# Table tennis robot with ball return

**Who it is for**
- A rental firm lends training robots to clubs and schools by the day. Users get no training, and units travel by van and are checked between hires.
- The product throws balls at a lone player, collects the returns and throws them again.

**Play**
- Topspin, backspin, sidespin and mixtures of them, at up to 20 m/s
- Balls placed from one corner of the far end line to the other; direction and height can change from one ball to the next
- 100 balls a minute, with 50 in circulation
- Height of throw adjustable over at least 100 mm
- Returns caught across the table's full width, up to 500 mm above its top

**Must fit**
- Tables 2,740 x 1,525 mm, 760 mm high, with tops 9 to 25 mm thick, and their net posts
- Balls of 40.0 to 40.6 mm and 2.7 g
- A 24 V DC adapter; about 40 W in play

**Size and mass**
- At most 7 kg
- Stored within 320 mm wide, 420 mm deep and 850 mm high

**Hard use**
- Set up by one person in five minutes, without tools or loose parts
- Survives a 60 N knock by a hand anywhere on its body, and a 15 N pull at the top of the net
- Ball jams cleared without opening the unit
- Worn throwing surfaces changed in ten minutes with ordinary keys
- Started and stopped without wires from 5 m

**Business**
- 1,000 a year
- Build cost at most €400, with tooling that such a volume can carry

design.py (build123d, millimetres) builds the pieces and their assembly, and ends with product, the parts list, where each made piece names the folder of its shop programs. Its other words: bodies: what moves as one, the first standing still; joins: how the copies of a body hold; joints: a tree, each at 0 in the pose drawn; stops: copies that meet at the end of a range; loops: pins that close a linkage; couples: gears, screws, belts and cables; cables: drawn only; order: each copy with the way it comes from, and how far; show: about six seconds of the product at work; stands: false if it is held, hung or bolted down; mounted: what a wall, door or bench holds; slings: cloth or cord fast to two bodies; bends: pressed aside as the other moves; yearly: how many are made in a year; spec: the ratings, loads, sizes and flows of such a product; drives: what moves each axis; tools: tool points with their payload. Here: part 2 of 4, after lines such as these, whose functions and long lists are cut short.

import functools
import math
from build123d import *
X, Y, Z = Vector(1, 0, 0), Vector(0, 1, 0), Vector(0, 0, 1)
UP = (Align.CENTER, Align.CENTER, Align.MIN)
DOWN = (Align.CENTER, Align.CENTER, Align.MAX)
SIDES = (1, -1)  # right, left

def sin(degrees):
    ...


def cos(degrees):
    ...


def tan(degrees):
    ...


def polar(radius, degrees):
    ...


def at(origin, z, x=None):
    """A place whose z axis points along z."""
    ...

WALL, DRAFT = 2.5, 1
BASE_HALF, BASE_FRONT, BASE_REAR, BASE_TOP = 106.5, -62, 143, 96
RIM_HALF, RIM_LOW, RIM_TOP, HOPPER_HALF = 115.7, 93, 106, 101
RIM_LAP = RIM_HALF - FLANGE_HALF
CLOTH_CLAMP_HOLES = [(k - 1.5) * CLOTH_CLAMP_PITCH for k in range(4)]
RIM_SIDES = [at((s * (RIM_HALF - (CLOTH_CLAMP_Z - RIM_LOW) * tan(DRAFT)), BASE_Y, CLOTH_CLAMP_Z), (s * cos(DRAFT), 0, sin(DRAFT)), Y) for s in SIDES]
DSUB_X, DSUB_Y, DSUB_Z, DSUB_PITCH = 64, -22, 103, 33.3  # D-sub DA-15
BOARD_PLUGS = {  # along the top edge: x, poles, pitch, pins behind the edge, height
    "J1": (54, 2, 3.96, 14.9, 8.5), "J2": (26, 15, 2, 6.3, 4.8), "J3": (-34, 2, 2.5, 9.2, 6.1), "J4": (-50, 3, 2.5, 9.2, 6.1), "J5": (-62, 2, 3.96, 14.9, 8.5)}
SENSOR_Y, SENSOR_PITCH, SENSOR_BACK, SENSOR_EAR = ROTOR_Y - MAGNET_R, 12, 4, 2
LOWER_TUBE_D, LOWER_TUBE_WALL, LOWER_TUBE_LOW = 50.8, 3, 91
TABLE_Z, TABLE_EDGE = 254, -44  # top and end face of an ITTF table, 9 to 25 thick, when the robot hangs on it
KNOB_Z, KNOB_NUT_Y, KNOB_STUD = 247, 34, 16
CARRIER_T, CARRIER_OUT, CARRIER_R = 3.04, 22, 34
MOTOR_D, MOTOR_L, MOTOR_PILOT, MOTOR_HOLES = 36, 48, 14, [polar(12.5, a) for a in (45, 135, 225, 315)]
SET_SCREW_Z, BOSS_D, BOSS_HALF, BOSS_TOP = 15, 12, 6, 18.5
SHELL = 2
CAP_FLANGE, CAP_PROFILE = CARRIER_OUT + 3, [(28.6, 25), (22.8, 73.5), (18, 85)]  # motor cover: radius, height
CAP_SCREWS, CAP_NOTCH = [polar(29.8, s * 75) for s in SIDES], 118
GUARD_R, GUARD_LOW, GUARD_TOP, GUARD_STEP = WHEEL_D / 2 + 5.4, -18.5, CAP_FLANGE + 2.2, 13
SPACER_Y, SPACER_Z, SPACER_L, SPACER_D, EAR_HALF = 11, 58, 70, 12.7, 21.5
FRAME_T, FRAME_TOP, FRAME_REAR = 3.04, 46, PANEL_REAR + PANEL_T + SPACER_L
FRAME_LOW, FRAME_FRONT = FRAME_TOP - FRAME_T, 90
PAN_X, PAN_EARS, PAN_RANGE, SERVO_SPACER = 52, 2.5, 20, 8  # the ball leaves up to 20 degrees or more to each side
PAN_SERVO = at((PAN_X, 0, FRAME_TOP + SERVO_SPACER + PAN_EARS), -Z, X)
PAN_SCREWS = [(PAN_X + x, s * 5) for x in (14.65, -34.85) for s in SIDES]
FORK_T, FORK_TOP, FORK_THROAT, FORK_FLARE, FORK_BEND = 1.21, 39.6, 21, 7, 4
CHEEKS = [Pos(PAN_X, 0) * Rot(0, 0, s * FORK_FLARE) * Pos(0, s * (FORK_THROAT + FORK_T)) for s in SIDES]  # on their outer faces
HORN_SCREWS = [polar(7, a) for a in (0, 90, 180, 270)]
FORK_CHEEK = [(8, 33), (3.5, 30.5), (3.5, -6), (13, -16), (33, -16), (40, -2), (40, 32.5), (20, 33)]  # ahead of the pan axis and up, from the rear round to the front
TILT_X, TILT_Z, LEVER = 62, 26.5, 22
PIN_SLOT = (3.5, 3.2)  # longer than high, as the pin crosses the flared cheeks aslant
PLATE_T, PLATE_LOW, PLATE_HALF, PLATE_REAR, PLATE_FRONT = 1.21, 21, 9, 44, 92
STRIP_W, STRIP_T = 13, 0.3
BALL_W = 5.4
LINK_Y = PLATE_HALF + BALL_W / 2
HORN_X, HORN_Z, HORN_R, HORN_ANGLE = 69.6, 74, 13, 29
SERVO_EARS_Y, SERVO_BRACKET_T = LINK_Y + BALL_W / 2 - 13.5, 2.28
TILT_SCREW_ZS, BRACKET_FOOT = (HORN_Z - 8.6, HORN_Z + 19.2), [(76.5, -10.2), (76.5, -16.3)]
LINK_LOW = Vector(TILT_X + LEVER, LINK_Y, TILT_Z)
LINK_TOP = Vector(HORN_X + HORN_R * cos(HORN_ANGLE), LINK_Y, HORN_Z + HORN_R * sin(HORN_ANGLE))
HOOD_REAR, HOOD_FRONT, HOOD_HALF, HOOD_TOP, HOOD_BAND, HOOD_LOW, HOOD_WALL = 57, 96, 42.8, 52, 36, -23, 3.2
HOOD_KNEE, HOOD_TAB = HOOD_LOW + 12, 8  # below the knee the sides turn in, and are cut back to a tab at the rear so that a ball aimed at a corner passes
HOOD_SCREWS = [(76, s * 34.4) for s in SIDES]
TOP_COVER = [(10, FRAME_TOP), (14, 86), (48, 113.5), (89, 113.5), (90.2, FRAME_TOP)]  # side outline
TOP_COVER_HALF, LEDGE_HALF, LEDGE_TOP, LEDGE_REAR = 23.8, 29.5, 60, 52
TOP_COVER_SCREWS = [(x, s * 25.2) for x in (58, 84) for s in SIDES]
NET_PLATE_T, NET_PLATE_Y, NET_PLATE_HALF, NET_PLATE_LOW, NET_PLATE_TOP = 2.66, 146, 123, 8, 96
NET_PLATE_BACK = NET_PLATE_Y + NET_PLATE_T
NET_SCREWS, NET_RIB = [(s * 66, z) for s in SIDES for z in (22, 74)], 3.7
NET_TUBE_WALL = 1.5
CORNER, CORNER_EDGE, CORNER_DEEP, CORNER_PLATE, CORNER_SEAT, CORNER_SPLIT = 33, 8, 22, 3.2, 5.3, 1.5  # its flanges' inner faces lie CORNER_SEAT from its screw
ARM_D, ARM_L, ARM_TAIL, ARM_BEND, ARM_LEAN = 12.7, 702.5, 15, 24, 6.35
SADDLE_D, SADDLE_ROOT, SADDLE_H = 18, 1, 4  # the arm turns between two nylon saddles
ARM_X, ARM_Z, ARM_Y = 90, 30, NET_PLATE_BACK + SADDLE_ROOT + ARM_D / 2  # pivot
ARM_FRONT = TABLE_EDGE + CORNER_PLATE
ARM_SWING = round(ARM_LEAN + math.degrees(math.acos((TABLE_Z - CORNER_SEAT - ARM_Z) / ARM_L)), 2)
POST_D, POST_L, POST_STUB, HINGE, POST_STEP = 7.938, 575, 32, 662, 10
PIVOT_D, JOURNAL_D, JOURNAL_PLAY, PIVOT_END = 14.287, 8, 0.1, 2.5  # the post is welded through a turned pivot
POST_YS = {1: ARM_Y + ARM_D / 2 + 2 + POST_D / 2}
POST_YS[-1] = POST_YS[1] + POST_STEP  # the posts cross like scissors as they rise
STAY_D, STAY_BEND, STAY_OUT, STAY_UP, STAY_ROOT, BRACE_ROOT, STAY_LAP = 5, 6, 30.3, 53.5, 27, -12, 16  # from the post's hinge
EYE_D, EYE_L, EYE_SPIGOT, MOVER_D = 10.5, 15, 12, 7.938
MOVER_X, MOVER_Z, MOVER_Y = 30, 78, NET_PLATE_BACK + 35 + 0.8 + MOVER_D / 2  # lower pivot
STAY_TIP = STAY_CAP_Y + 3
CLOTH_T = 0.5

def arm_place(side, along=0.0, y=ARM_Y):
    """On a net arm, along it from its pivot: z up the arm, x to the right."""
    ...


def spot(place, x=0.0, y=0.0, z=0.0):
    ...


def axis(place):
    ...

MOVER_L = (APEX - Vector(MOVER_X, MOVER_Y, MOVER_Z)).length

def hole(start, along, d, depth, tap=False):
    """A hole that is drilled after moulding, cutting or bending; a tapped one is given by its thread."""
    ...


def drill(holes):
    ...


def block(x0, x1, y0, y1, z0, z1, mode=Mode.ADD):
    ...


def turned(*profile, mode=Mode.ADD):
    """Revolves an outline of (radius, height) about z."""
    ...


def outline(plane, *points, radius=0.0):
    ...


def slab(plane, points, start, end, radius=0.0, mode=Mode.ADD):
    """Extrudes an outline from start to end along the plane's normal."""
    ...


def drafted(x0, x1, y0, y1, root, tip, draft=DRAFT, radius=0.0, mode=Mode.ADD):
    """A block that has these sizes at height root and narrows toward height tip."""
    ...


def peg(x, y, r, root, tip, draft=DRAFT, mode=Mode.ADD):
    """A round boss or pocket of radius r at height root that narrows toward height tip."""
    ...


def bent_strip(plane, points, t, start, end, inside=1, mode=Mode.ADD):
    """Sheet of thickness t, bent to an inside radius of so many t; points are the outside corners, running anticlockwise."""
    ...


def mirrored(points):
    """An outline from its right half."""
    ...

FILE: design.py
def guard_shell(wall, mode=Mode.ADD):
    with BuildSketch(Plane.XZ) as section:
        Polygon((0, GUARD_LOW), (GUARD_R - wall, GUARD_LOW), (GUARD_R - wall - (GUARD_TOP - wall - GUARD_LOW) * tan(DRAFT), GUARD_TOP - wall), (0, GUARD_TOP - wall), align=None)
        fillet(section.vertices().group_by(Axis.Y)[-1].sort_by(Axis.X)[-1], 8 - wall)
    revolve(section.sketch, axis=Axis.Z, mode=mode)


@functools.cache
def guard_skin():
    with BuildPart() as skin:
        guard_shell(0)
        slab(Plane.XZ, [(0, GUARD_LOW), (0.6, GUARD_STEP), (-60, GUARD_STEP), (-60, GUARD_LOW)], -60, 60, mode=Mode.SUBTRACT)
        slab(Plane.XY, [(-60, -60), (13, -60), (2.6, -25), (2.6, 25), (13, 60), (-60, 60)], GUARD_STEP, GUARD_TOP, mode=Mode.SUBTRACT)
    return skin.part


def make_wheel_guard():
    with BuildPart() as guard:
        add(guard_skin())
        guard_shell(GUARD_TOP - CAP_FLANGE, Mode.SUBTRACT)
        with BuildSketch(Plane.XY.offset(CAP_FLANGE - 1)):
            Circle(CAP_PROFILE[0][0] + 0.2)
            with Locations(*CAP_SCREWS):
                Circle(2.8, mode=Mode.SUBTRACT)
                Circle(1.4)
        extrude(amount=5, mode=Mode.SUBTRACT)
    return guard.part


SPACER_TAP = 11


def make_frame_spacer():
    with BuildPart() as spacer:
        Cylinder(SPACER_D / 2, SPACER_L, align=UP)
        chamfer(spacer.edges().filter_by(GeomType.CIRCLE), 0.5)
        drill([hole((0, 0, z), way, d, depth) for z, way in ((0, Z), (SPACER_L, -Z)) for d, depth in ((4, SPACER_TAP), (3.3, SPACER_TAP + 1.5))])
    return spacer.part


# ================================================================ Deflector
FRAME_HOLES = [hole((x, y, FRAME_TOP), -Z, 3, FRAME_T + 1, True) for x, y in PAN_SCREWS]


def make_deflector_frame():
    t = FRAME_T
    right = [(FRAME_REAR, 19), (10, 19), (16, 23.3), (LEDGE_REAR - 2, 23.3), (LEDGE_REAR + 1, LEDGE_HALF), (64, LEDGE_HALF), (70, 38.9), (82, 38.9), (FRAME_FRONT, LEDGE_HALF)]
    plan = [*right, (FRAME_FRONT, 21.5), (72, 21.5), (72, 1.5), (82.5, 1.5), (82.5, -4), (FRAME_FRONT, -4), *((x, -y) for x, y in reversed(right))]
    with BuildPart() as frame:
        bent_strip(Plane.XZ, [(FRAME_REAR, SPACER_Z + 8), (FRAME_REAR, FRAME_LOW), (FRAME_FRONT, FRAME_LOW)], t, -40, 40)
        slab(Plane.XY, plan, 0, 99, mode=Mode.INTERSECT)
        drill([hole((PAN_X, 0, FRAME_TOP), -Z, 22, t), hole((PAN_X - 24, 0, FRAME_TOP), -Z, 10, t),
               *(hole((x, y, FRAME_TOP), -Z, 2.7, t) for x, y in TOP_COVER_SCREWS + HOOD_SCREWS), *(hole((x, y, FRAME_TOP), -Z, 3.3, t) for x, y in BRACKET_FOOT),
               *(hole((FRAME_REAR, y, SPACER_Z), X, d, t) for y, d in ((SPACER_Y, 4.4), (-SPACER_Y, 4.4))), *FRAME_HOLES])
    return frame.part


SERVO_BRACKET_HOLES = [*(hole((HORN_X, SERVO_EARS_Y, z), -Y, 2, SERVO_BRACKET_T + 1, True) for z in TILT_SCREW_ZS),
                       *(hole((x, y, FRAME_TOP), Z, 3, SERVO_BRACKET_T + 1, True) for x, y in BRACKET_FOOT)]  # its screws come from under the frame


def make_servo_bracket():
    t, (low, high) = SERVO_BRACKET_T, TILT_SCREW_ZS
    with BuildPart() as bracket:
        bent_strip(Plane.YZ, [(-20.6, FRAME_TOP), (SERVO_EARS_Y, FRAME_TOP), (SERVO_EARS_Y, high + 4)], t, 60, 90)
        side = [(70.5, FRAME_TOP), (82.5, FRAME_TOP), (82.5, high + 4), (66, high + 4), (66, high - 2.25), (76, high - 2.25), (76, low + 2.25), (66, low + 2.25), (66, low - 3.5), (70.5, low - 4.5)]
        slab(Plane.XZ, side, -30, 30, mode=Mode.INTERSECT)
        drill(SERVO_BRACKET_HOLES)
    return bracket.part


def cheek_half(x, depth=0.0):
    """How far from the middle a cheek's outer face lies at x, or the plane at that depth under it."""
    return (FORK_THROAT + FORK_T - depth) / cos(FORK_FLARE) + (x - PAN_X) * tan(FORK_FLARE)


def make_deflector_fork():
    t, flange = FORK_T, (FORK_BEND + 2) * FORK_T
    (rear, _), (front, _) = FORK_CHEEK[0], FORK_CHEEK[-1]
    with BuildPart() as cheek:
        bent_strip(Plane.YZ, [(0, -20), (0, FORK_TOP), (-flange, FORK_TOP)], t, 0, 41, FORK_BEND)
        slab(Plane.XZ, [(rear, FORK_TOP), *FORK_CHEEK, (front, FORK_TOP)], -1, flange + 1, mode=Mode.INTERSECT)
    with BuildPart() as half:
        add(CHEEKS[0] * cheek.part)
        edge = [tuple(spot(CHEEKS[0], x, -flange))[:2] for x in (rear, front)]
        slab(Plane.XY, [(PAN_X - 11, 0), (PAN_X - 11, 7), *edge, (edge[1][0], 0)], FORK_TOP - t, FORK_TOP)  # web, and tongue under the servo's horn
        across = polar(1, 90 + FORK_FLARE)
        pin, driver = (Vector(x, cheek_half(x, t / 2), TILT_Z) - across * t for x in (TILT_X, LINK_LOW.X))
        with BuildSketch(Plane(pin, x_dir=polar(1, FORK_FLARE), z_dir=across)):
            SlotOverall(*PIN_SLOT)
        extrude(amount=2 * t, mode=Mode.SUBTRACT)
        drill([hole(driver, across, 5, 2 * t)])  # for the driver of the link's screw
    with BuildPart() as fork:
        add(half.part)
        mirror(about=Plane.XZ)
        drill([hole((PAN_X, 0, FORK_TOP), -Z, 6.2, t), *(hole(p + (PAN_X, 0, FORK_TOP), -Z, 3.3, t) for p in HORN_SCREWS)])
    return fork.part


PLATE_HOLES = [hole((TILT_X, -PLATE_HALF, TILT_Z), Y, 3.2, 2 * PLATE_HALF + 2), hole((LINK_LOW.X, PLATE_HALF, TILT_Z), -Y, 2.1, PLATE_T + 2)]


def make_deflector_plate():
    t, h, top = PLATE_T, PLATE_HALF, TILT_Z + 4.5
    with BuildPart() as plate:
        bent_strip(Plane.YZ, [(-h, top), (-h, PLATE_LOW), (h, PLATE_LOW), (h, top)], t, TILT_X - 6, PLATE_FRONT - 2)
        block(PLATE_REAR, PLATE_FRONT, -h + 2 * t + 0.3, h - 2 * t - 0.3, PLATE_LOW, PLATE_LOW + t)
        block(TILT_X + 6, PLATE_FRONT, -h, -h + 2 * t + 0.3, PLATE_LOW, top, Mode.SUBTRACT)  # lets the driver reach the link's screw
        drill(PLATE_HOLES)
    return plate.part


def make_wear_strip():
    with BuildPart() as strip:
        with BuildSketch():
            RectangleRounded(PLATE_FRONT - PLATE_REAR, STRIP_W, 0.8, align=(Align.MIN, Align.CENTER))
        extrude(amount=-STRIP_T)
    return strip.part


PIN_D, PIN_GROOVE_D, PIN_GROOVE, PIN_GROOVE_W = 3, 2.3, round(cheek_half(TILT_X + 3) + 0.1, 1), 0.65  # for DIN 6799 2.3
PIN_HALF, TILT_SPACER = PIN_GROOVE + 2.1, 12.7


def make_tilt_pin():
    r, root = PIN_D / 2, PIN_GROOVE_D / 2
    end = [(r, PIN_GROOVE), (root, PIN_GROOVE), (root, PIN_GROOVE + PIN_GROOVE_W), (r, PIN_GROOVE + PIN_GROOVE_W), (r, PIN_HALF - 0.3), (r - 0.3, PIN_HALF), (0, PIN_HALF)]
    with BuildPart() as pin:
        turned(*end, *((r, -z) for r, z in reversed(end)))
    return pin.part


def hood_body(wall):
    section = lambda x, k: outline(Plane.YZ.offset(x), *mirrored([(HOOD_HALF - 9 + k - 1.1 * wall, HOOD_LOW - 1), (HOOD_HALF + k - wall, HOOD_KNEE + wall / 3), (HOOD_HALF + k - wall, HOOD_TOP + k - wall)]))
    with BuildPart() as body:
        loft([section(HOOD_REAR, 0.5), section(HOOD_FRONT - wall, 0)], ruled=True)
        if not wall:
            slab(Plane.XZ, [(HOOD_REAR, 60), (HOOD_REAR, HOOD_LOW - 0.4), (HOOD_REAR + HOOD_TAB, HOOD_LOW), (HOOD_FRONT - 8, HOOD_KNEE), (HOOD_FRONT, 3), (HOOD_FRONT, 60)], -50, 50, mode=Mode.INTERSECT)
    return body.part


HOOD_HOLES, HOOD_SEAT = [hole((x, y, FRAME_TOP), Z, 1.7, 5) for x, y in HOOD_SCREWS], 81  # the drafted ribs meet the frame at its front edge


def make_hood(drilled=True):
    with BuildPart() as hood:
        add(hood_body(0))
        add(hood_body(HOOD_WALL), mode=Mode.SUBTRACT)
        with BuildPart(mode=Mode.SUBTRACT):  # the mouth, under the front band
            add(Pos(HOOD_WALL + 1, 0, 0) * hood_body(HOOD_WALL))
            block(HOOD_FRONT - HOOD_WALL - 2, 120, -50, 50, -40, HOOD_BAND, Mode.INTERSECT)
        slab(Plane.XY, [(HOOD_REAR, -LEDGE_HALF - 0.8), (TOP_COVER[-1][0] + 0.3, -LEDGE_HALF - 0.3), (TOP_COVER[-1][0] + 0.3, LEDGE_HALF + 0.3), (HOOD_REAR, LEDGE_HALF + 0.8)], FRAME_TOP + 1, HOOD_TOP + 2, mode=Mode.SUBTRACT)
        for x, y in HOOD_SCREWS:
            loft([outline(Plane.YZ.offset(end), (y - w, low), (y + w, low), (y + w, HOOD_TOP - 1), (y - w, HOOD_TOP - 1))
                  for end, w in ((x - 4, 2.2), (HOOD_FRONT - 1, 2.45)) for low in [FRAME_TOP + (HOOD_SEAT - end) * tan(0.55)]], ruled=True)
        drill(HOOD_HOLES * drilled)
    return hood.part


LEADS_Z = SPACER_Z + 13  # the servos' leads pass over the frame's flange


def top_cover_body(wall):
    """The cover over the two servos; with wall, the room in it."""
    with BuildSketch(Plane.XZ) as side:
        Polygon(*reversed([(TOP_COVER[0][0] - 0.8, FRAME_TOP - 8), *TOP_COVER[1:-1], (TOP_COVER[-1][0] + 0.14, FRAME_TOP - 8)]), align=None)
        if wall:
            offset(amount=-wall, kind=Kind.INTERSECTION)
    with BuildPart() as tower:
        extrude(side.sketch, amount=30, both=True)
        slab(Plane.YZ, mirrored([(TOP_COVER_HALF - wall, FRAME_TOP), (TOP_COVER_HALF - wall - 2.4, 120)]), 0, 99, mode=Mode.INTERSECT)
        fillet(tower.edges().filter_by(lambda e: e.center().Z > FRAME_TOP + 1), 3.2 - wall)
    with BuildPart() as ledge:
        drafted(LEDGE_REAR + wall, TOP_COVER[-1][0] - 0.3 - wall, wall - LEDGE_HALF, LEDGE_HALF - wall, FRAME_TOP, LEDGE_TOP - wall, 1.5)
        fillet(ledge.edges().group_by(Axis.Z)[-1].filter_by(Axis.X), 4 - wall)
    with BuildPart() as body:
        add([tower.part, ledge.part])
    return body.part


def make_servo_cover():
    with BuildPart() as cover:
        add(top_cover_body(0))
        add(top_cover_body(SHELL), mode=Mode.SUBTRACT)
        for x, y in TOP_COVER_SCREWS:
            peg(x, y, 2.7, LEDGE_TOP - 1.4, FRAME_TOP)
            peg(x, y, 0.92, FRAME_TOP, LEDGE_TOP - 4, 0.6, Mode.SUBTRACT)
        slab(Plane.YZ, mirrored([(4.5, FRAME_TOP), (4, LEADS_Z + 3.5)]), 0, 16, mode=Mode.SUBTRACT)  # the leads leave here
    return cover.part


# ================================================================ Net frame
NET_PLATE_HOLES = [hole((s * ARM_X, NET_PLATE_Y, ARM_Z), Y, 6, NET_PLATE_T + 2, True) for s in SIDES]  # the arms' screws are drawn tight in these, and stand as studs


def make_net_bracket():
    t, lip = NET_PLATE_T, ARM_Y + 6
    shut = ARM_X - (NET_PLATE_TOP - ARM_Z) * tan(ARM_LEAN) - ARM_D / 2 / cos(ARM_LEAN)  # the folded arms lean on the ends of the top flange
    opened = ARM_Z + (NET_PLATE_HALF - ARM_X) / tan(ARM_SWING - ARM_LEAN) - ARM_D / 2 / sin(ARM_SWING - ARM_LEAN) - t / tan(ARM_SWING - ARM_LEAN)  # the open ones lie on the side tabs
    with BuildPart() as plate:
        slab(Plane.XZ, mirrored([(NET_PLATE_HALF - 2 * t, NET_PLATE_LOW), (NET_PLATE_HALF - 2 * t, opened), (NET_PLATE_HALF - 9, opened + 2), (101, 46), (shut, NET_PLATE_TOP - 10), (shut, NET_PLATE_TOP - 2 * t)]),
             -NET_PLATE_BACK, -NET_PLATE_Y)
        bent_strip(Plane.YZ, [(lip, NET_PLATE_TOP), (NET_PLATE_Y, NET_PLATE_TOP), (NET_PLATE_Y, NET_PLATE_TOP - 8)], t, -shut, shut)
        bent_strip(Plane.XY, [(-NET_PLATE_HALF, lip), (-NET_PLATE_HALF, NET_PLATE_Y), (NET_PLATE_HALF, NET_PLATE_Y), (NET_PLATE_HALF, lip)], t, NET_PLATE_LOW, opened)
        slab(Plane.XZ, mirrored([(50, 22), (50, 62)]), -lip, -NET_PLATE_Y, 8, Mode.SUBTRACT)
        drill([*(hole((x, NET_PLATE_Y, z), Y, 4.5, t) for x, z in NET_SCREWS + [(s * MOVER_X, MOVER_Z) for s in SIDES]), *NET_PLATE_HOLES])
    return plate.part


ARM_PATH = (0, 0, -ARM_TAIL), (0, 0, ARM_L), (0, ARM_FRONT - ARM_Y, ARM_L)
ARM_HOLES = [hole((0, -ARM_D / 2, z), Y, d, ARM_D + 2) for z, d in ((0, 6.2), (HINGE, JOURNAL_D + 0.1))]


def make_net_arm():
    with BuildPart() as arm:
        with BuildLine():
            FilletPolyline(*ARM_PATH, radius=ARM_BEND)
        with BuildSketch(Plane.XY.offset(-ARM_TAIL)):
            Circle(ARM_D / 2)
            Circle(ARM_D / 2 - NET_TUBE_WALL, mode=Mode.SUBTRACT)
        sweep()
        drill(ARM_HOLES)
    return arm.part


def light_tube(d, z0, z1, holes):
    """Steel tube that pivots at z = 0."""
    with BuildPart() as tube:
        with Locations((0, 0, z0)):
            Cylinder(d / 2, z1 - z0, align=UP)
            Cylinder(d / 2 - NET_TUBE_WALL, z1 - z0, align=UP, mode=Mode.SUBTRACT)
        drill(holes)
    return tube.part


def make_net_post():
    return light_tube(POST_D, -POST_L, POST_STUB, [])


JOURNAL_L = ARM_D + 2 * JOURNAL_PLAY


def pivot_sizes(side):
    """A post's pivot stands on its shoulder, behind the arm: its height, and its holes for the post and for the screw that keeps it in."""
    post = POST_YS[side] - ARM_Y - ARM_D / 2 - JOURNAL_PLAY
    return round(post + POST_D / 2 + PIVOT_END, 1), [hole((-PIVOT_D / 2, 0, post), X, 8, PIVOT_D + 3), hole((0, 0, -JOURNAL_L), Z, 5, 8.5, True)]


def post_pivot(side):
    (top, holes), r = pivot_sizes(side), JOURNAL_D / 2
    with BuildPart() as pivot:
        turned((0, -JOURNAL_L), (r - 0.4, -JOURNAL_L), (r, 0.4 - JOURNAL_L), (r, 0), (PIVOT_D / 2, 0), (PIVOT_D / 2, top - 0.5), (PIVOT_D / 2 - 0.5, top), (0, top))
        drill([*holes, hole(holes[1]["at"], Z, 4.2, holes[1]["depth"] + 1.5)])
    return pivot.part


def make_right_post_pivot():
    return post_pivot(1)


def make_left_post_pivot():
    return post_pivot(-1)


MOVER_TAIL, MOVER_END, EYE_PIN_D, EYE_PIN_Z = 10, MOVER_L - EYE_L, 1.5, -EYE_L - EYE_SPIGOT / 2  # cross pin
MOVER_HOLES = [hole((0, -MOVER_D / 2, z), Y, d, MOVER_D + 2) for z, d in ((0, 4.2), (MOVER_L + EYE_PIN_Z, EYE_PIN_D))]


def make_moving_tube():
    return light_tube(MOVER_D, -MOVER_TAIL, MOVER_END, MOVER_HOLES)


EYE_SPIGOT_D, EYE_TOP, EYE_ROUND = MOVER_D - 2 * NET_TUBE_WALL - 0.24, EYE_D / 2 + 0.3, EYE_D / 2 - 1
EYE_HOLES = [hole((0, -EYE_D / 2, 0), Y, STAY_D + 0.2, EYE_D + 2), hole((0, -EYE_SPIGOT_D / 2, EYE_PIN_Z), Y, EYE_PIN_D, EYE_SPIGOT_D + 2)]


def make_tube_eye():
    r, spigot = EYE_D / 2, EYE_SPIGOT_D / 2
    with BuildPart() as eye:
        turned((0, -EYE_L - EYE_SPIGOT), (spigot - 0.5, -EYE_L - EYE_SPIGOT), (spigot, 0.5 - EYE_L - EYE_SPIGOT), (spigot, -EYE_L), (r, -EYE_L), (r, EYE_TOP), (0, EYE_TOP))
        fillet(eye.edges().group_by(Axis.Z)[-1], EYE_ROUND)
        drill(EYE_HOLES)
    return eye.part


STAY_ON_POST = (POST_D + STAY_D) / 2
STAY_END = Vector(STAY_OUT, 0, STAY_UP)
STAY_WAY = (STAY_END - Vector(STAY_ON_POST, 0, STAY_ROOT)).normalized()


def wire(*points):
    """Stay wire, in the post's frame. Its ends lie along what they are welded to."""
    with BuildPart() as bent:
        with BuildLine():
            FilletPolyline(*points, radius=STAY_BEND)
        with BuildSketch(Plane.XY.offset(points[0][2])):
            with Locations(points[0][:2]):
                Circle(STAY_D / 2)
        sweep()
    return bent.part


def stay_path(side):
    x = side * STAY_ON_POST
    return (x, 0, STAY_ROOT - STAY_LAP), (x, 0, STAY_ROOT), (side * STAY_OUT, 0, STAY_UP), (side * STAY_OUT, STAY_TIP - POST_YS[side], STAY_UP)


def make_right_stay():
    return wire(*stay_path(1))


def make_left_stay():
    return wire(*stay_path(-1))


BRACE_PATH = ((STAY_ON_POST, 0, BRACE_ROOT - STAY_LAP), (STAY_ON_POST, 0, BRACE_ROOT),
              *(tuple(STAY_END + Vector(STAY_WAY.Z, 0, -STAY_WAY.X) * STAY_D - STAY_WAY * back) for back in (STAY_BEND + 11, STAY_BEND)))


def make_stay_brace():
    return wire(*BRACE_PATH)


CORNER_HEAD, CORNER_SCREW_L = 9.4, 12  # ISO 7046 M4


def corner_plan(z, inset):
    """The corner bracket seen from the front; inset draws in its two flanged edges."""
    near, far = inset - CORNER_EDGE, CORNER - CORNER_EDGE + inset
    with BuildSketch(Plane.XY.offset(z)) as plan:
        Polygon((near, near), (far, near), (far, far), (near, far), align=None)
        fillet(plan.vertices().sort_by(lambda v: v.X + v.Y)[0], 6.5 - inset)
        fillet(plan.vertices().sort_by(lambda v: v.X + v.Y)[-1], 6)
    return plan.sketch


def make_corner_bracket():
    with BuildPart() as corner:
        loft([corner_plan(0, 0), corner_plan(CORNER_DEEP, 0.25)], ruled=True)
        loft([corner_plan(CORNER_PLATE, CORNER_EDGE - CORNER_SEAT), corner_plan(CORNER_DEEP, CORNER_EDGE - CORNER_SEAT - 0.25)], ruled=True, mode=Mode.SUBTRACT)
        far = CORNER - CORNER_EDGE
        loft([outline(Plane.XY.offset(z), (-20, -20), (far - k, -20), (far - k, far - k), (-20, far - k)) for z, k in ((0, 0.01), (CORNER_DEEP, 0.5))], ruled=True, mode=Mode.INTERSECT)
        drafted(-20, -CORNER_SPLIT, -20, -CORNER_SPLIT, CORNER_PLATE, CORNER_DEEP, -DRAFT, mode=Mode.SUBTRACT)  # the flanges part at the table's edge
        with Locations((0, 0, CORNER_PLATE)):
            CounterSinkHole(2.2, CORNER_HEAD / 2, CORNER_PLATE, 90)
    return corner.part


# ================================================================ Cloth. Each piece is cut flat
def folds(creases):
    """Lays cloth through creases, each a pair of end points. Gives the flats as four corners each and, between them, the rounded folds."""
    lines = [[Vector(p) for p in crease] for crease in creases]
    for (a, b), line in zip(lines, lines[1:]):  # cloth takes no double curve: neighbouring creases lie in one plane
        normal = (b - a).cross(line[0] - a).normalized()
        line[1] -= normal * (line[1] - a).dot(normal)
    edges, bends = [lines[0]], []
    for before, (a, b), after in zip(lines, lines[1:], lines[2:]):
        along = (b - a).normalized()
        square = lambda p: p - a - along * (p - a).dot(along)
        back, on = square(before[0]).normalized(), square(after[0]).normalized()
        reach = min(square(p).length for p in (*before, *after)) / 2 - 0.6 * CLOTH_T
        half = back.get_angle(on) / 2
        bends.append({"from": a + back * reach, "middle": a + (back + on).normalized() * reach * (1 - sin(half)) / cos(half), "to": a + on * reach, "along": b - a, "back": back, "on": on})
        edges += [[p + way * reach for p in (a, b)] for way in (back, on)]
    edges.append(lines[-1])
    flats = [(*p, *reversed(q)) for p, q in zip(edges[::2], edges[1::2])]
    for k in reversed(range(len(bends) - 1)):  # two square folds back to back make one U-turn
        one, two = bends[k:k + 2]
        across = two["to"] - one["from"]
        if across.length < 6 * CLOTH_T and abs(across.dot(one["back"])) + (one["back"] - two["on"]).length < 1e-6:
            bends[k:k + 2] = [{**one, "middle": one["from"] + across / 2 - one["back"] * across.length / 2, "to": two["to"]}]
            del flats[k + 1]
    return flats, bends


def cloth(creases, kept=slice(None)):
    """The cloth lies on the side of the creases toward which (along a crease) x (toward the next crease) points. A sleeve ends without its last flat."""
    flats, bends = folds(creases)
    flats = flats[kept]
    faces = [Face(Wire.make_polygon(corners)) for corners in flats]
    faces += [Face.extrude(Edge.make_three_point_arc(b["from"], b["middle"], b["to"]), b["along"]) for b in bends]
    sheet = Shell(faces)
    a, b, _, d = flats[0]
    first = min(sheet.faces(), key=lambda f: (f.center() - faces[0].center()).length)
    with BuildPart() as piece:
        add(Solid.thicken(sheet, math.copysign(CLOTH_T, first.normal_at().dot((b - a).cross(d - a)))))
    return piece.part


def opposite(part):
    with BuildPart() as mirrored_part:
        add(mirror(part, about=Plane.YZ, mode=Mode.PRIVATE))
    return mirrored_part.part


TIP = spot(arm_place(1, ARM_L))
RIM_REAR = Plane((0, BASE_REAR + RIM_LAP, RIM_LOW), x_dir=-X, z_dir=(0, cos(DRAFT), sin(DRAFT)))  # the rear walls lie in the rim's face
# The trough's front edge lies under the table's end or against it all the way. Folded, it stands 10 off the wheel guards, where soft cloth would lie on them
RIM_FRONT = [(BASE_FRONT - RIM_LAP + (z - RIM_LOW) * tan(DRAFT), z) for z in (RIM_TOP, 170)]
TROUGH_FRONT = [*RIM_FRONT, (TABLE_EDGE, 630), (ARM_FRONT + 1, 680), (ARM_FRONT + 1, 740)]  # y, z
TROUGH_FRONT_BEND, SLEEVE_END = 70, 112
# The front wall narrows round the guard. Open, that stretch lies so close under the table that no ball passes between them.
TROUGH_MOUTH = [(76, RIM_TOP), (82, 150), (93, 230), (96, 340), (93, 450), (94, 533), (103, 551), (103, 562), (92, 574), (68, 595), (48, 598), (24, 645), (11, 690)]  # x, z of its free edge
SLEEVE = [polar(ARM_D / 2 / cos((b - a) / 2), (a + b) / 2) for a, b in ((0, 93), (93, 180 + ARM_LEAN), (180 + ARM_LEAN, 258))]  # corners of the tangents to the arm's tip
TROUGH = [  # creases, front end and rear end: from the rim, out over the guard, and up to the sleeve round the arm's tip
    *([(RIM_HALF - (z - RIM_LOW) * tan(DRAFT), y, z) for y in (-90, 180)] for z in (RIM_LOW + 1, 117)),
    [(123.3, -90, 147), (139.9, 180, 209)], [(111, -90, 591), (134.5, 180, 404.5)], [(23.4, -46, 678), (126, 180, 417)],
    *([(TIP.X + x, y, TIP.Z + z) for y in (-46, 180)] for x, z, *_ in ((ARM_D / 2, -38), *SLEEVE, (ARM_D / 2 - 0.55, -8.4), (ARM_D / 2 - 0.55, -18))),
]


@functools.cache
def trough_cloth():
    with BuildPart() as trough:
        add(cloth(TROUGH))
        inside = TIP.X + ARM_D / 2 - 0.02
        for y0, y1 in ((-99, ARM_FRONT + 2), (SLEEVE_END, 199)):  # the walls and the side net are laced to the arm beside the sleeve
            slab(Plane.XZ, [(0, TIP.Z - 19), (inside, TIP.Z - 19), (inside, TIP.Z - 1), (30, TIP.Z - 1), (30, 750), (0, 750)], -y1, -y0, mode=Mode.SUBTRACT)
    return trough.part


def ahead_of_trough():
    with BuildSketch(Plane.YZ) as side:
        with BuildLine():
            edge = FilletPolyline(*TROUGH_FRONT, radius=TROUGH_FRONT_BEND)
            Polyline(edge @ 0, (BASE_FRONT, 80), (-120, 80), (-120, 740), edge @ 1)
        make_face()
    extrude(side.sketch, amount=150, both=True, mode=Mode.SUBTRACT)


@functools.cache
def make_right_trough():
    with BuildPart() as trough:
        add(trough_cloth())
        split(bisect_by=RIM_REAR.offset(CLOTH_T), keep=Keep.BOTTOM)
        ahead_of_trough()
        drill([hole(spot(RIM_SIDES[0], u), axis(RIM_SIDES[0]), 2.5, CLOTH_T) for u in CLOTH_CLAMP_HOLES])
    return trough.part


def make_left_trough():
    return opposite(make_right_trough())


def within_trough(panel):
    """What is left of a wall inside the trough, to which it is sewn."""
    with BuildPart() as cut:
        add(panel)
        add(trough_cloth(), mode=Mode.SUBTRACT)
        drill([hole((TIP.X, -99, TIP.Z), Y, ARM_D, 299)])
    with BuildPart() as wall:
        add(min((s for s in cut.solids() if s.volume > 500), key=lambda s: s.center().X))
    return wall.part

@functools.cache
def make_right_front_wall():
    with BuildPart() as panel:
        with BuildSketch(Plane.YZ):
            with BuildLine():
                FilletPolyline(*TROUGH_FRONT, radius=TROUGH_FRONT_BEND)
                offset(amount=CLOTH_T, side=Side.RIGHT)
            make_face()
        extrude(amount=150, dir=X)
        slab(Plane.XZ, [*TROUGH_MOUTH, (TIP.X - 5, TIP.Z - 3), (150, TIP.Z - 3), (150, RIM_TOP)], -40, 80, mode=Mode.INTERSECT)
    return within_trough(panel.part)


def make_left_front_wall():
    return opposite(make_right_front_wall())


NET_LOW, NET_TOP = HINGE - POST_L + 2, HINGE - 58  # along the arm: the part of each post that the nets are sewn to


def make_rear_wall():
    top = spot(arm_place(1, NET_TOP)).Z + 2
    beside_arm = lambda z: (ARM_X - (z - ARM_Z) * tan(ARM_LEAN) - 3, z)
    edge = [beside_arm(NET_PLATE_TOP + 1), (150, NET_PLATE_TOP + 1), (150, TIP.Z - 3), (0.3, TIP.Z - 3), (0.3, top), beside_arm(top)]
    with BuildPart() as panel:
        slab(RIM_REAR, [(-x, (z - RIM_LOW) / cos(DRAFT)) for x, z in edge], 0, CLOTH_T)
    with BuildPart() as wall:  # laid flat about its own middle, so that it serves both sides
        add(Pos(0, 0, -CLOTH_T / 2) * RIM_REAR.to_local_coords(within_trough(panel.part)))
    return wall.part


SKIRT_Y = BASE_FRONT - RIM_LAP
SKIRT = [tuple((x, SKIRT_Y - out + (z - RIM_LOW) * tan(DRAFT), z) for z in (top, low)) for x, out, low, top in (
    (-112, 0, 94, 119), (-100, 0, 94, 121), (-84, 5, 96, 124), (-66, 16, 95, 127), (-42, 19, 97, 131), (-27, 0, 95, 133),
    (-7, 0, 95, 135), (-5, 1.5, 95, 135), (0, 1.5, 95, 136), (2, 0, 95, 136), (12, 0, 94, 137),  # the felled seam in its middle
    (22, 2, 95, 136), (38, 15, 92, 138), (52, 23, 86, 139), (66, 18, 88, 136), (78, 0, 94, 130), (112, 0, 94, 119))]


def make_skirt():
    return cloth(SKIRT)


def pleats(side, rows):
    """Creases along a net arm from rows of (outward from the arm, y, from, to along it, width of a U-turn)."""
    return [tuple(tuple(spot(arm_place(side, along, y), side * (out + k * width / 2))) for along in (low, top)[::side])
            for out, y, low, top, width in rows for k in ((-1, 1) if width else (0,))]


NET_PASS, NET_FIRST, NET_LOOP = -ARM_D / 2 - CLOTH_T, 24, 18  # the nets pass on the inner side of the arm


SIDE_NET_OUT, SIDE_NET_PITCH = 2, 5.8
SIDE_NET = [  # y, from, to of each pleat; unfolded it is 1600 long, from the post to the clamp of the table's net
    (130, NET_LOW, NET_TOP - 6), (26, 94, 584), (134, 106, 566), (4, 118, 480), (128, 130, 510), (-8, 142, 440), (132, 156, 470), (-8, 170, 420), (134, 190, 440), (20, 214, 400), (134, 250, 410), (66, 330, 376)]
SIDE_NET_END = SIDE_NET_OUT + (len(SIDE_NET) - 1) * SIDE_NET_PITCH


def half_sleeve(place, d, length):
    with BuildSketch(Plane(place)) as section:
        Circle(d / 2 + CLOTH_T)
        Circle(d / 2, mode=Mode.SUBTRACT)
        Rectangle(2 * d, d, align=(Align.CENTER, Align.MIN), mode=Mode.INTERSECT)
    extrude(section.sketch, amount=length)


def side_net(side):
    """A long triangle that runs from the post to the table's net when open. Its corner is looped over the arm's tip."""
    hem = POST_YS[side] - POST_D / 2
    rows = [(0, hem, NET_LOW, NET_TOP, 0), (NET_PASS, hem, NET_LOW, NET_TOP, 0), (NET_PASS + 1.8, NET_FIRST, NET_LOW, NET_TOP, 3.6),
            *((SIDE_NET_OUT + k * SIDE_NET_PITCH, *row, 3.6 * (k < len(SIDE_NET) - 1)) for k, row in enumerate(SIDE_NET))]
    loop = SLEEVE_END + 1, SLEEVE_END + 19
    corner = [(50, NET_TOP - 5), (loop[1], NET_TOP - 5), (loop[1], ARM_L), (loop[0], ARM_L), (loop[0], ARM_L - 22)]
    with BuildPart() as net:
        add(cloth(pleats(side, rows)))
        slab(Plane(arm_place(side, 0, 0) * Plane.YZ.location), corner, side * NET_PASS, side * (NET_PASS + CLOTH_T))
        half_sleeve(arm_place(side, ARM_L, loop[1]) * Plane.XZ.location, ARM_D, loop[1] - loop[0])
        half_sleeve(arm_place(side, NET_LOW, POST_YS[side]) * Rot(0, 0, -90 * side), POST_D, NET_TOP - NET_LOW)
        with Locations(arm_place(side, NET_LOW + NET_LOOP, POST_YS[side])):  # between two loops the back net forms the sleeve's rear half
            Box(20, 10, NET_TOP - NET_LOW - 2 * NET_LOOP, align=(Align.CENTER, Align.MIN, Align.MIN), mode=Mode.SUBTRACT)
    return net.part


def make_right_side_net():
    return side_net(1)


def make_left_side_net():
    return side_net(-1)


def back_net(side):
    """One half: the sleeve round a post, and half the width in pleats along the arm."""
    y, r, first, pitch = POST_YS[side], POST_D / 2 + CLOTH_T, NET_PASS - CLOTH_T, 2.7
    turns = (22, 141, 30, 141, 42)
    rows = [*((out, y, NET_LOW + NET_LOOP, NET_TOP - NET_LOOP, 0) for out, y in ((r, y - r - 0.6), (r, y + r), (-r - 0.6, y + r), (-r - 0.6, y - 1.4), (first, y - r + 0.4))),
            *((first - (k + 0.5) * pitch, y, NET_LOW, NET_TOP, -pitch) for k, y in enumerate(turns)), (first - len(turns) * pitch, 140, NET_LOW - 9, NET_TOP, 0)]
    return pleats(side, rows)


def make_back_net():
    return cloth(back_net(1) + [crease[::-1] for crease in reversed(back_net(-1))], slice(1, -1))


APRON_LOW, APRON_H, APRON_LONGEST, APRON_Y, APRON_PLEAT, APRON_PITCH = 74, 215, 575, 165, 17, 2.7  # its height when open
HEM_CORD_AT, HEM_CORD_Y = NET_TOP - 22, POST_YS[1] + POST_STEP / 2  # open, the cord lies this far above the back net's hem


def apron(side):
    """One wing, from the middle outward: a fan that opens as far as the arm does. Its upper edge is then level."""
    angle, drop, lengths = -ARM_LEAN, 0, []
    while angle < ARM_SWING - ARM_LEAN:
        lengths.append(min(APRON_LONGEST, (APRON_H + drop) / cos(angle)))
        angle += math.degrees(2 * (APRON_PLEAT - 2) / lengths[-1])
        drop += 7 * sin(angle)
    out = lambda k: NET_PASS - 2 * CLOTH_T - (len(lengths) - 1 - k) * APRON_PITCH
    point = lambda k, along, y: spot(arm_place(side, APRON_LOW + along, y), side * out(k))
    on_rim = lambda p: Vector(p.X, RIM_REAR.origin.Y - (p.Z - RIM_LOW) * tan(DRAFT), p.Z)
    creases = [[on_rim(point(0, along, 0)) for along in (0, APRON_H)]]
    for k, length in enumerate(lengths):
        turn = (-1) ** k
        creases += [[point(layer, 0, APRON_Y + 2 * turn), point(layer, length, APRON_Y + APRON_PLEAT * turn)] for layer in (k, k + 1) if layer < len(lengths)]
    return [*creases[:-1], [on_rim(p) + Y * CLOTH_T for p in creases[-1]]]  # the last edge is sewn to the rear wall


def make_rear_apron():
    """Closes the V between the open arms, from the rim up behind the back net's hem."""
    return cloth([*reversed(apron(-1)), *apron(1)])


# ================================================================ Standard parts
STANDARD = {
    "Foot": "FOOT 16x2.5", "Rim screw": "TAPPING 2.9x9.5", "Front cover screw": "TAPPING 2.2x6.5", "Board screw": "TAPPING 2.2x6.5", "Socket screw": "ISO7045 M3x6",
    "Feeder screw": "TAPPING 3.5x13", "Feed motor screw": "ISO7045 M3x5", "Sensor screw": "ISO7045 M2x5", "Index magnet": "MAGNET 6x2",
    "Gear screw": "ISO7380 M4x8", "Gear washer": "ISO7089 M4",
    "Tube screw": "ISO7045 M2.5x6", "Knob nut": "ISO4032 M6", "Leg screw": "ISO7380 M6x12", "Leg washer": "ISO7089 M6",
    "Clamp screw": "ISO4762 M4x16", "Clamp nut": "ISO10511 M4", "Junction screw": "TAPPING 2.9x9.5", "Spacer screw": "ISO7380 M4x12",
    "Carrier nut": "CLINCH M5", "Carrier screw": "ISO4762 M5x10", "Carrier washer": "ISO7089 M5", "Wheel motor screw": "ISO7380 M3x6",
    "Wheel set screw": "ISO4026 M4x5", "Motor cover screw": "ISO7045 M2.5x8",
    "Pan servo screw": "ISO7045 M3x14", "Pan servo washer": "ISO7089 M3", "Servo bracket screw": "ISO7045 M3x6", "Tilt servo screw": "ISO7045 M2x5",
    "Link screw": "ISO7045 M2x10", "Link nut": "ISO4032 M2", "Fork screw": "ISO7380 M3x5", "Tilt pin clip": "DIN6799 2.3",
    "Servo cover screw": "TAPPING 2.2x9.5", "Hood screw": "TAPPING 2.2x8", "Hood washer": "ISO7089 M2.5",
    "Net bracket screw": "ISO7380 M4x16", "Net bracket washer": "ISO7089 M4", "Net bracket nut": "ISO10511 M4",
    "Arm stud": "ISO7380 M6x30", "Arm nut": "ISO10511 M6",
    "Standoff screw": "ISO7380 M4x10", "Moving tube screw": "ISO7380 M4x25", "Moving tube nut": "ISO10511 M4", "Moving tube washer": "NYLON M4",
    "Post screw": "ISO7380 M5x8", "Post washer": "ISO7089 M5", "Cloth clamp screw": "TAPPING 2.2x6.5",
}
SCREW_HEADS = {  # diameter, height
    "ISO7380": {3: (5.7, 1.65), 4: (7.6, 2.2), 5: (9.5, 2.75), 6: (10.5, 3.23)}, "ISO7045": {2: (4, 1.6), 2.5: (5, 2.1), 3: (5.6, 2.4), 4: (8, 3.1)},
    "ISO4762": {4: (7, 4), 5: (8.5, 5)}, "TAPPING": {2.2: (4.2, 1.83), 2.9: (5.5, 2.41), 3.5: (6.6, 2.9)},
}
NUTS = {"ISO4032": {2: (4, 1.6), 6: (10, 5.2)}, "ISO10511": {4: (7, 5), 6: (10, 7)}}  # across flats, height
WASHERS = {2.5: (6, 0.5), 3: (7, 0.5), 4: (9, 0.8), 5: (10, 1), 6: (12, 1.6)}


def hexagon(across, z0, z1, mode=Mode.ADD):
    with BuildSketch(Plane.XY.offset(z0)) as section:
        RegularPolygon(across / 2, 6, major_radius=False)
    extrude(section.sketch, amount=z1 - z0, mode=mode)


def ring(bore, outside, z0, z1):
    turned((bore / 2, z0), (outside / 2, z0), (outside / 2, z1), (bore / 2, z1))


def screw(kind, d, length):
    across, high = SCREW_HEADS[kind][d]
    r, point = across / 2, (0.8 * d, 0.1 * d) if kind == "TAPPING" else (0.12 * d, 0.38 * d)
    crown = {"ISO4762": [(r, high - 0.3), (r - 0.3, high)], "ISO7380": [(r, 0.15 * high), (0.8 * r, 0.65 * high), (0.42 * r, high)]}.get(kind, [(r, 0.55 * high), (0.62 * r, high)])
    turned((0, -length), (point[1], -length), (d / 2, point[0] - length), (d / 2, 0), (r, 0), *crown, (0, high))
    if kind in ("ISO4762", "ISO7380"):
        hexagon(d * (0.8 if kind == "ISO4762" else 0.62), 0.4 * high, high, Mode.SUBTRACT)
    else:  # cross recess
        for w, h in ((0.5 * r, 0.12 * r), (0.12 * r, 0.5 * r)):
            block(-w, w, -h, h, 0.4 * high, high, Mode.SUBTRACT)


@functools.cache
def make_standard(name):
    kind, size = STANDARD[name].split()
    d, length = (*map(float, size.lstrip("M").split("x")), 0)[:2]
    with BuildPart() as part:
        if kind in SCREW_HEADS:
            screw(kind, d, length)
        elif kind in NUTS:
            across, high = NUTS[kind][d]
            hexagon(across, 0, high if kind == "ISO4032" else 0.8 * d + 0.4 * (d > 5))
            Cylinder(0.47 * across, high, align=UP)
            Hole(d / 2)
        elif kind in ("ISO7089", "NYLON"):
            ring(d + 0.3, WASHERS[d][0], 0, WASHERS[d][1])
        elif kind == "ISO4026":
            turned((0, -length), (0.38 * d, -length), (d / 2, 0.12 * d - length), (d / 2, 0), (0, 0))
            hexagon(d / 2, -2, 0, Mode.SUBTRACT)
        elif kind == "CLINCH":
            ring(d, 8.7, 0, 2)
            ring(d, 6.4, -0.9, 0)
        elif kind == "DIN6799":
            ring(d, 6, 0, 0.6)
            slab(Plane.XY, [(0, -0.97), (3, -1.2), (3, 1.2), (0, 0.97)], 0, 1, mode=Mode.SUBTRACT)
        elif kind == "FOOT":
            Cone(0.42 * d, d / 2, length, align=DOWN)
        else:  # magnet
            Cylinder(d / 2, length, align=UP)
    return part.part


# ================================================================ Bought units, at catalogue sizes
def make_spacer(bore, outside, length):
    with BuildPart() as spacer:
        ring(bore, outside, 0, length)
    return spacer.part


def make_spring_pin(d, length):
    r, point, lead = d / 2 + 0.04, 0.42 * d, 0.2 * d
    with BuildPart() as pin:
        turned((0.3 * d, 0), (point, 0), (r, lead), (r, length - lead), (point, length), (0.3 * d, length))
    return pin.part


def make_push_on_ring():
    with BuildPart() as clip:
        turned((2.96, 1), (5, 0), (7.6, 0), (7.6, 0.25), (5.1, 0.25), (2.96, 1.3))
    return clip.part


def make_feed_bush():
    with BuildPart() as bush:
        turned((4.02, -6.5), (4.7, -6.5), (5, -5.7), (5, 0), (7.5, 0), (7.5, 1), (4.02, 1))
    return bush.part


GEAR_MOTOR_OFF, GEARBOX_L, GEAR_MOTOR_L = 7, 24, 54.8


def make_feed_motor():
    with BuildPart() as motor:
        with Locations((0, -GEAR_MOTOR_OFF)):
            Cylinder(18.5, GEARBOX_L, align=DOWN)
            Cylinder(17.25, GEAR_MOTOR_L, align=DOWN)
            Cylinder(5, GEAR_MOTOR_L + 2.5, align=DOWN)
            with PolarLocations(15.5, 6, 30):
                Cylinder(1.5, 6, mode=Mode.SUBTRACT)
        Cylinder(6, 6, align=UP)
        Cylinder(3.03, 12, mode=Mode.SUBTRACT)
        with Locations(*((s * 11, -GEAR_MOTOR_OFF, -GEAR_MOTOR_L) for s in SIDES)):
            Box(0.5, 3, 6, align=DOWN)  # terminals
    return motor.part


def make_feed_motor_shaft():
    with BuildPart() as shaft:
        turned((0, -5.9), (3, -5.9), (3, 20.5), (2.5, 21), (0, 21))
        block(-3, 3, 2.5, 3, 9, 21, Mode.SUBTRACT)
    return shaft.part


def make_index_sensor():
    with BuildPart() as sensor:
        block(-9, 9, -2 * SENSOR_BACK, 0, -SENSOR_EAR, 0)
        block(-3, 3, -2 * SENSOR_BACK, 2, -5.7, 0)
        with Locations(*((s * SENSOR_PITCH / 2, -SENSOR_BACK) for s in SIDES)):
            Hole(1.1)
    return sensor.part


JACK_NECK, JACK_TAGS = 14, (0, -4, 4)


def make_power_socket():
    with BuildPart() as socket:
        Cylinder(6, JACK_NECK, align=DOWN)
        block(-6, 6, -5.5, 5.5, -JACK_NECK, 0, Mode.INTERSECT)
        turned((0, 0), (6.9, 0), (6.9, 1.5), (6.4, 2), (0, 2))
        turned((1.22, -8), (3.15, -8), (3.15, 2), (0, 2), (0, 1), (1.22, 1), mode=Mode.SUBTRACT)  # for a 5.5 x 2.5 plug
        for y in JACK_TAGS:
            block(-1.1, 1.1, y - 0.2, y + 0.2, -JACK_NECK - 4.5, -JACK_NECK)
    return socket.part


def make_power_socket_nut():
    with BuildPart() as nut:
        hexagon(14, -4.3, 0)
        Hole(6.02)
    return nut.part


STOP_NECK, STOP_TAG = 22, 4.5


def make_stop_button():
    with BuildPart() as button:
        turned((0, -STOP_NECK), (8, -STOP_NECK), (8, 0), (10, 0), (10, 2), (7, 3.5), (7, 9), (13, 9), (14.5, 10.5), (14.5, 16), (12, 19), (0, 19))
        for s in SIDES:
            block(s * 3 - 0.4, s * 3 + 0.4, -1.4, 1.4, -STOP_NECK - STOP_TAG, -STOP_NECK)
    return button.part


def make_stop_button_nut():
    with BuildPart() as nut:
        hexagon(19, -3, 0)
        Hole(8.02)
    return nut.part


def d_shell(grow, z0, z1, mode=Mode.ADD):
    """The keyed shell of a D-sub DA-15."""
    a, b = 3.95 + grow, 12.3 + grow
    slab(Plane.XY, [(-a, -b), (a, 1.4 - b), (a, b - 1.4), (-a, b)], z0, z1, 2.4 + grow, mode)


DSUB_SHELL, DSUB_POST, DSUB_PLUG_TOP = 7, 5, 34


def make_head_socket():
    with BuildPart() as socket:
        slab(Plane.XY, mirrored([(6.25, -19.6), (6.25, 19.6)]), 0, 1, 1)
        slab(Plane.XY, mirrored([(5.3, -13.4), (5.3, 13.4)]), -5, 0, 2)
        block(-2, 2, -11, 11, -9, -5)  # solder cups
        d_shell(0, 1, DSUB_SHELL)
        with GridLocations(1, DSUB_PITCH, 1, 2):
            Cylinder(2.5, DSUB_POST, align=UP)
            Hole(1.5, DSUB_POST)
    return socket.part


def make_head_plug():
    with BuildPart() as plug:
        slab(Plane.YZ, [(-19.6, DSUB_SHELL), (19.6, DSUB_SHELL), (19.6, DSUB_PLUG_TOP), (-8, DSUB_PLUG_TOP), (-19.6, 18)], -7.5, 7.5, 2)
        d_shell(0.5, 1.2, DSUB_SHELL)
        d_shell(-0.02, 1.2, DSUB_SHELL, Mode.SUBTRACT)
        with Locations(at((0, 19.6, DSUB_PLUG_TOP - 9), Y)):
            Cone(6, 4.8, 10, align=UP)  # strain relief
    return plug.part


BOARD_PLUG_OUT = 4


def make_board_plug(name):
    """A side-entry header with its keyed plug in it."""
    _, poles, pitch, deep, high = BOARD_PLUGS[name]
    half = (poles - 1) * pitch / 2 + 2.2
    with BuildPart() as plug:
        block(-half, half, -deep - 1.4, 0, 0, high)
        block(0.6 - half, half - 0.6, 0, BOARD_PLUG_OUT, 0.5, high - 0.5)
        block(-1, 1, -3, BOARD_PLUG_OUT - 1, high - 0.5, high + 0.8)  # key and latch
    return plug.part


KNOB_D, KNOB_H, KNOB_HUB = 32, 21, 10


def make_star_knob():
    with BuildPart() as knob:
        with BuildSketch(Plane.XY.offset(KNOB_HUB)) as star:
            Circle(KNOB_D / 2)
            with PolarLocations(KNOB_D * 0.56, 7):
                Circle(KNOB_D * 0.15, mode=Mode.SUBTRACT)
            fillet(star.vertices(), KNOB_D * 0.06)
        extrude(amount=KNOB_H - KNOB_HUB)
        with Locations((0, 0, KNOB_H - KNOB_D * 0.9)):
            Sphere(KNOB_D * 0.9, mode=Mode.INTERSECT)
        turned((0, -KNOB_STUD), (2.4, -KNOB_STUD), (3, 0.6 - KNOB_STUD), (3, 0), (6, 0), (6, KNOB_HUB), (0, KNOB_HUB))
    return knob.part


STRAP_W, STRAP_T, STRAP_L, STRAP_Z = 25, 1.3, 1000, 180


def make_table_strap():
    """Wound up on the lower tube, with its buckle behind."""
    r = LOWER_TUBE_D / 2
    outside = math.sqrt(r * r + STRAP_L * STRAP_T / math.pi)
    with BuildPart() as strap:
        ring(2 * r, 2 * outside, 0, STRAP_W)
        block(-19, 19, outside - 1, outside + 8, -3, STRAP_W + 3)
    return strap.part


TABLE_THICKEST, ADJUSTER_H, ADJUSTER_STUD = 25, 8, 30


def make_leg_adjuster():
    with BuildPart() as adjuster:
        turned((0, -ADJUSTER_STUD), (2.4, -ADJUSTER_STUD), (3, 0.6 - ADJUSTER_STUD), (3, 0), (9, 0), (10, 1), (10, ADJUSTER_H - 2), (8, ADJUSTER_H), (0, ADJUSTER_H))
    return adjuster.part


MOTOR_SHAFT, MOTOR_THREAD = CARRIER_OUT + BOSS_HALF, 4.5


def make_wheel_motor():
    r, pilot = MOTOR_D / 2, MOTOR_PILOT / 2
    with BuildPart() as motor:
        turned((0, -MOTOR_L), (r - 1, -MOTOR_L), (r, 1 - MOTOR_L), (r, -0.5), (r - 0.5, 0), (pilot, 0), (pilot, 1.6), (pilot - 0.4, 2), (2.53, 2), (2.53, 4 - MOTOR_L), (0, 4 - MOTOR_L))
        drill([hole(p, -Z, 3, MOTOR_THREAD) for p in MOTOR_HOLES])
    return motor.part


def make_wheel_motor_rotor():
    with BuildPart() as rotor:
        turned((0, 4.1 - MOTOR_L), (2.49, 4.1 - MOTOR_L), (2.49, MOTOR_SHAFT - 0.4), (2.1, MOTOR_SHAFT), (0, MOTOR_SHAFT))
        block(-3, -2, -3, 3, 3, MOTOR_SHAFT, Mode.SUBTRACT)  # flat for the set screw
    return rotor.part


JUNCTION_EAR, JUNCTION_H, JUNCTION_CABLE, PLUG_IN, PLUG_OUT = 3, 14, (6, 31), 5, 4
MOTOR_PLUG, MOTOR_SOCKETS = (9.8, 4.1), [(0.5, y) for y in (22, 15.5, 9)]  # JST XH, 3 poles; for the lower, right and left wheel
SERVO_PLUG, SERVO_SOCKETS = (7.9, 2.7), [(12, y) for y in (9, 15.5)]  # 3 poles at 2.54; for pan and tilt


def make_lead_plug(size, grow=0.0):
    w, h = (v / 2 + grow for v in size)
    with BuildPart() as plug:
        slab(Plane.XY, [(-w, -h), (w, -h), (w, h), (1.2 - w, h), (1.2 - w, h + 0.7), (-w, h + 0.7)], -PLUG_IN, PLUG_OUT)  # with its key
    return plug.part


def make_harness_junction():
    """The head cable's end, with a keyed socket for each motor and servo. It lies on the panel's back: x to the right, y down."""
    with BuildPart() as junction:
        slab(Plane.XY, [(-6, 4), (18, 4), (18, 36), (-6, 36)], 0, JUNCTION_H, 2)
        slab(Plane.XY, mirrored([(4, -4), (4, 8)]), 0, JUNCTION_EAR, 3)
        Hole(1.6)
        for size, sockets in ((MOTOR_PLUG, MOTOR_SOCKETS), (SERVO_PLUG, SERVO_SOCKETS)):
            with Locations(*((x, y, JUNCTION_H) for x, y in sockets)):
                add(make_lead_plug(size, -0.02), mode=Mode.SUBTRACT)
    return junction.part


# Servos: case length and width, length over the ears, case above and below them, axis from the near end, collar, spline, ear holes
STANDARD_SERVO = dict(length=40.4, width=20, ears=54.5, up=10, down=26.7, end=10.1, collar=(13, 1.6), spline=(5.9, 3.8), hole=4.4, holes=[(x - PAN_X, y) for x, y in PAN_SCREWS])
MICRO_SERVO = dict(length=22.8, width=12.2, ears=32.3, up=6.8, down=15.9, end=6.1, collar=(11.6, 4), spline=(4.8, 3), hole=2.1, holes=[(HORN_Z - z, 0) for z in TILT_SCREW_ZS])


def make_servo(s):
    middle, half, top = s["end"] - s["length"] / 2, s["width"] / 2, s["up"] + s["collar"][1]
    with BuildPart() as case:
        block(s["end"] - s["length"], s["end"], -half, half, -s["down"], s["up"])
        block(middle - s["ears"] / 2, middle + s["ears"] / 2, -half, half, 0, PAN_EARS)
        fillet(case.edges().filter_by(Axis.Z), 0.6)
        Cylinder(s["collar"][0] / 2, top, align=UP)
        drill([hole((0, 0, top), -Z, s["spline"][0] + 0.1, 2), *(hole((x, y, 0), Z, s["hole"], PAN_EARS) for x, y in s["holes"])])
    return case.part


def servo_output(s, top):
    """The spline, the hub of the horn on it, and the head of the horn's screw."""
    root, r = s["up"] + s["collar"][1], s["spline"][0] / 2
    turned((0, root - 1.95), (r, root - 1.95), (r, root + 0.5), (r + 1.2, root + 0.5), (r + 1.2, top), (r - 0.4, top), (r - 0.4, top + 1.2), (0, top + 1.2))


PAN_HORN_TOP = PAN_SERVO.position.Z - FORK_TOP


def make_pan_horn():
    top = PAN_HORN_TOP
    with BuildPart() as horn:
        servo_output(STANDARD_SERVO, top)
        ring(2, 20, top - 3, top)
        drill([hole(p + Z * top, -Z, 3, 3) for p in HORN_SCREWS])
    return horn.part


HORN_T, HORN_Y = 1.5, LINK_Y + BALL_W / 2


def make_tilt_horn():
    low = HORN_Y - SERVO_EARS_Y
    with BuildPart() as horn:
        servo_output(MICRO_SERVO, low + HORN_T)
        slab(Plane.XY, [(0, -3.3), (HORN_R + 2.6, -2.2), (HORN_R + 2.6, 2.2), (0, 3.3)], low, low + HORN_T, 1.8)
        drill([hole((HORN_R, 0, low), Z, 2.1, HORN_T)])
    return horn.part


LINK_L, BALL_R = (LINK_TOP - LINK_LOW).length, 2.4


def make_link_ball():
    with BuildPart() as ball:
        Sphere(BALL_R)
        Cylinder(1.45, BALL_W)
        Hole(1.03)
    return ball.part


def make_ball_link():
    with BuildPart() as link:
        turned((0, 2), (1.3, 2), (1.3, 9), (0.8, 10), (0.8, LINK_L - 10), (1.3, LINK_L - 9), (1.3, LINK_L - 2), (0, LINK_L - 2))
        with Locations(at((0, 0, 0), Y), at((0, 0, LINK_L), Y)):
            Cylinder(3.4, 1.4)
            Sphere(BALL_R + 0.03, mode=Mode.SUBTRACT)
    return link.part


def make_tube_insert():
    r = ARM_D / 2 - NET_TUBE_WALL + 0.04
    with BuildPart() as insert:
        turned((2, 0), (r, 0), (r, -11), (r - 0.6, -12), (2, -12))
    return insert.part


def make_corner_screw():
    r, head = 2, CORNER_HEAD / 2
    with BuildPart() as part:
        turned((0, -CORNER_SCREW_L), (r - 0.4, -CORNER_SCREW_L), (r, 0.4 - CORNER_SCREW_L), (r, r - head), (head - 0.5, -0.5), (head - 0.5, 0), (0, 0))
        for w, h in ((2.2, 0.45), (0.45, 2.2)):  # cross recess
            block(-w, w, -h, h, -1.5, 0, Mode.SUBTRACT)
    return part.part


def make_saddle_washer():
    with BuildPart() as saddle:
        ring(6.4, SADDLE_D, 0, SADDLE_H)
        drill([hole((-SADDLE_D, 0, SADDLE_ROOT + ARM_D / 2), X, ARM_D, 2 * SADDLE_D)])
    return saddle.part


def make_post_plug():
    r = POST_D / 2 - NET_TUBE_WALL + 0.04
    with BuildPart() as plug:
        turned((0, -8), (r - 0.5, -8), (r, -7), (r, 0), (4, 0), (4, 1), (2.6, 2), (0, 2))
    return plug.part


AXLE_CAP_AXLE = 5  # axle diameter, plain round
AXLE_CAP_D = 11.5  # cap diameter
AXLE_CAP_H = 4.6  # cap height
AXLE_CAP_T = 0.3  # cap sheet
AXLE_CAP_SPRING = 0.2  # spring washer's sheet
AXLE_CAP_TEETH = 6  # teeth


def axle_cap_helper(r, h):
    """A solid dome: a short straight rim below, a ball's cap above."""
    rise = 0.65 * AXLE_CAP_H
    ball = (r * r + rise * rise) / (2 * rise)
    with BuildPart() as dome:
        with Locations((0, 0, h / 2)):
            Cylinder(r, h)
        with Locations((0, 0, h - ball)):
            Sphere(ball, mode=Mode.INTERSECT)
    return dome.part
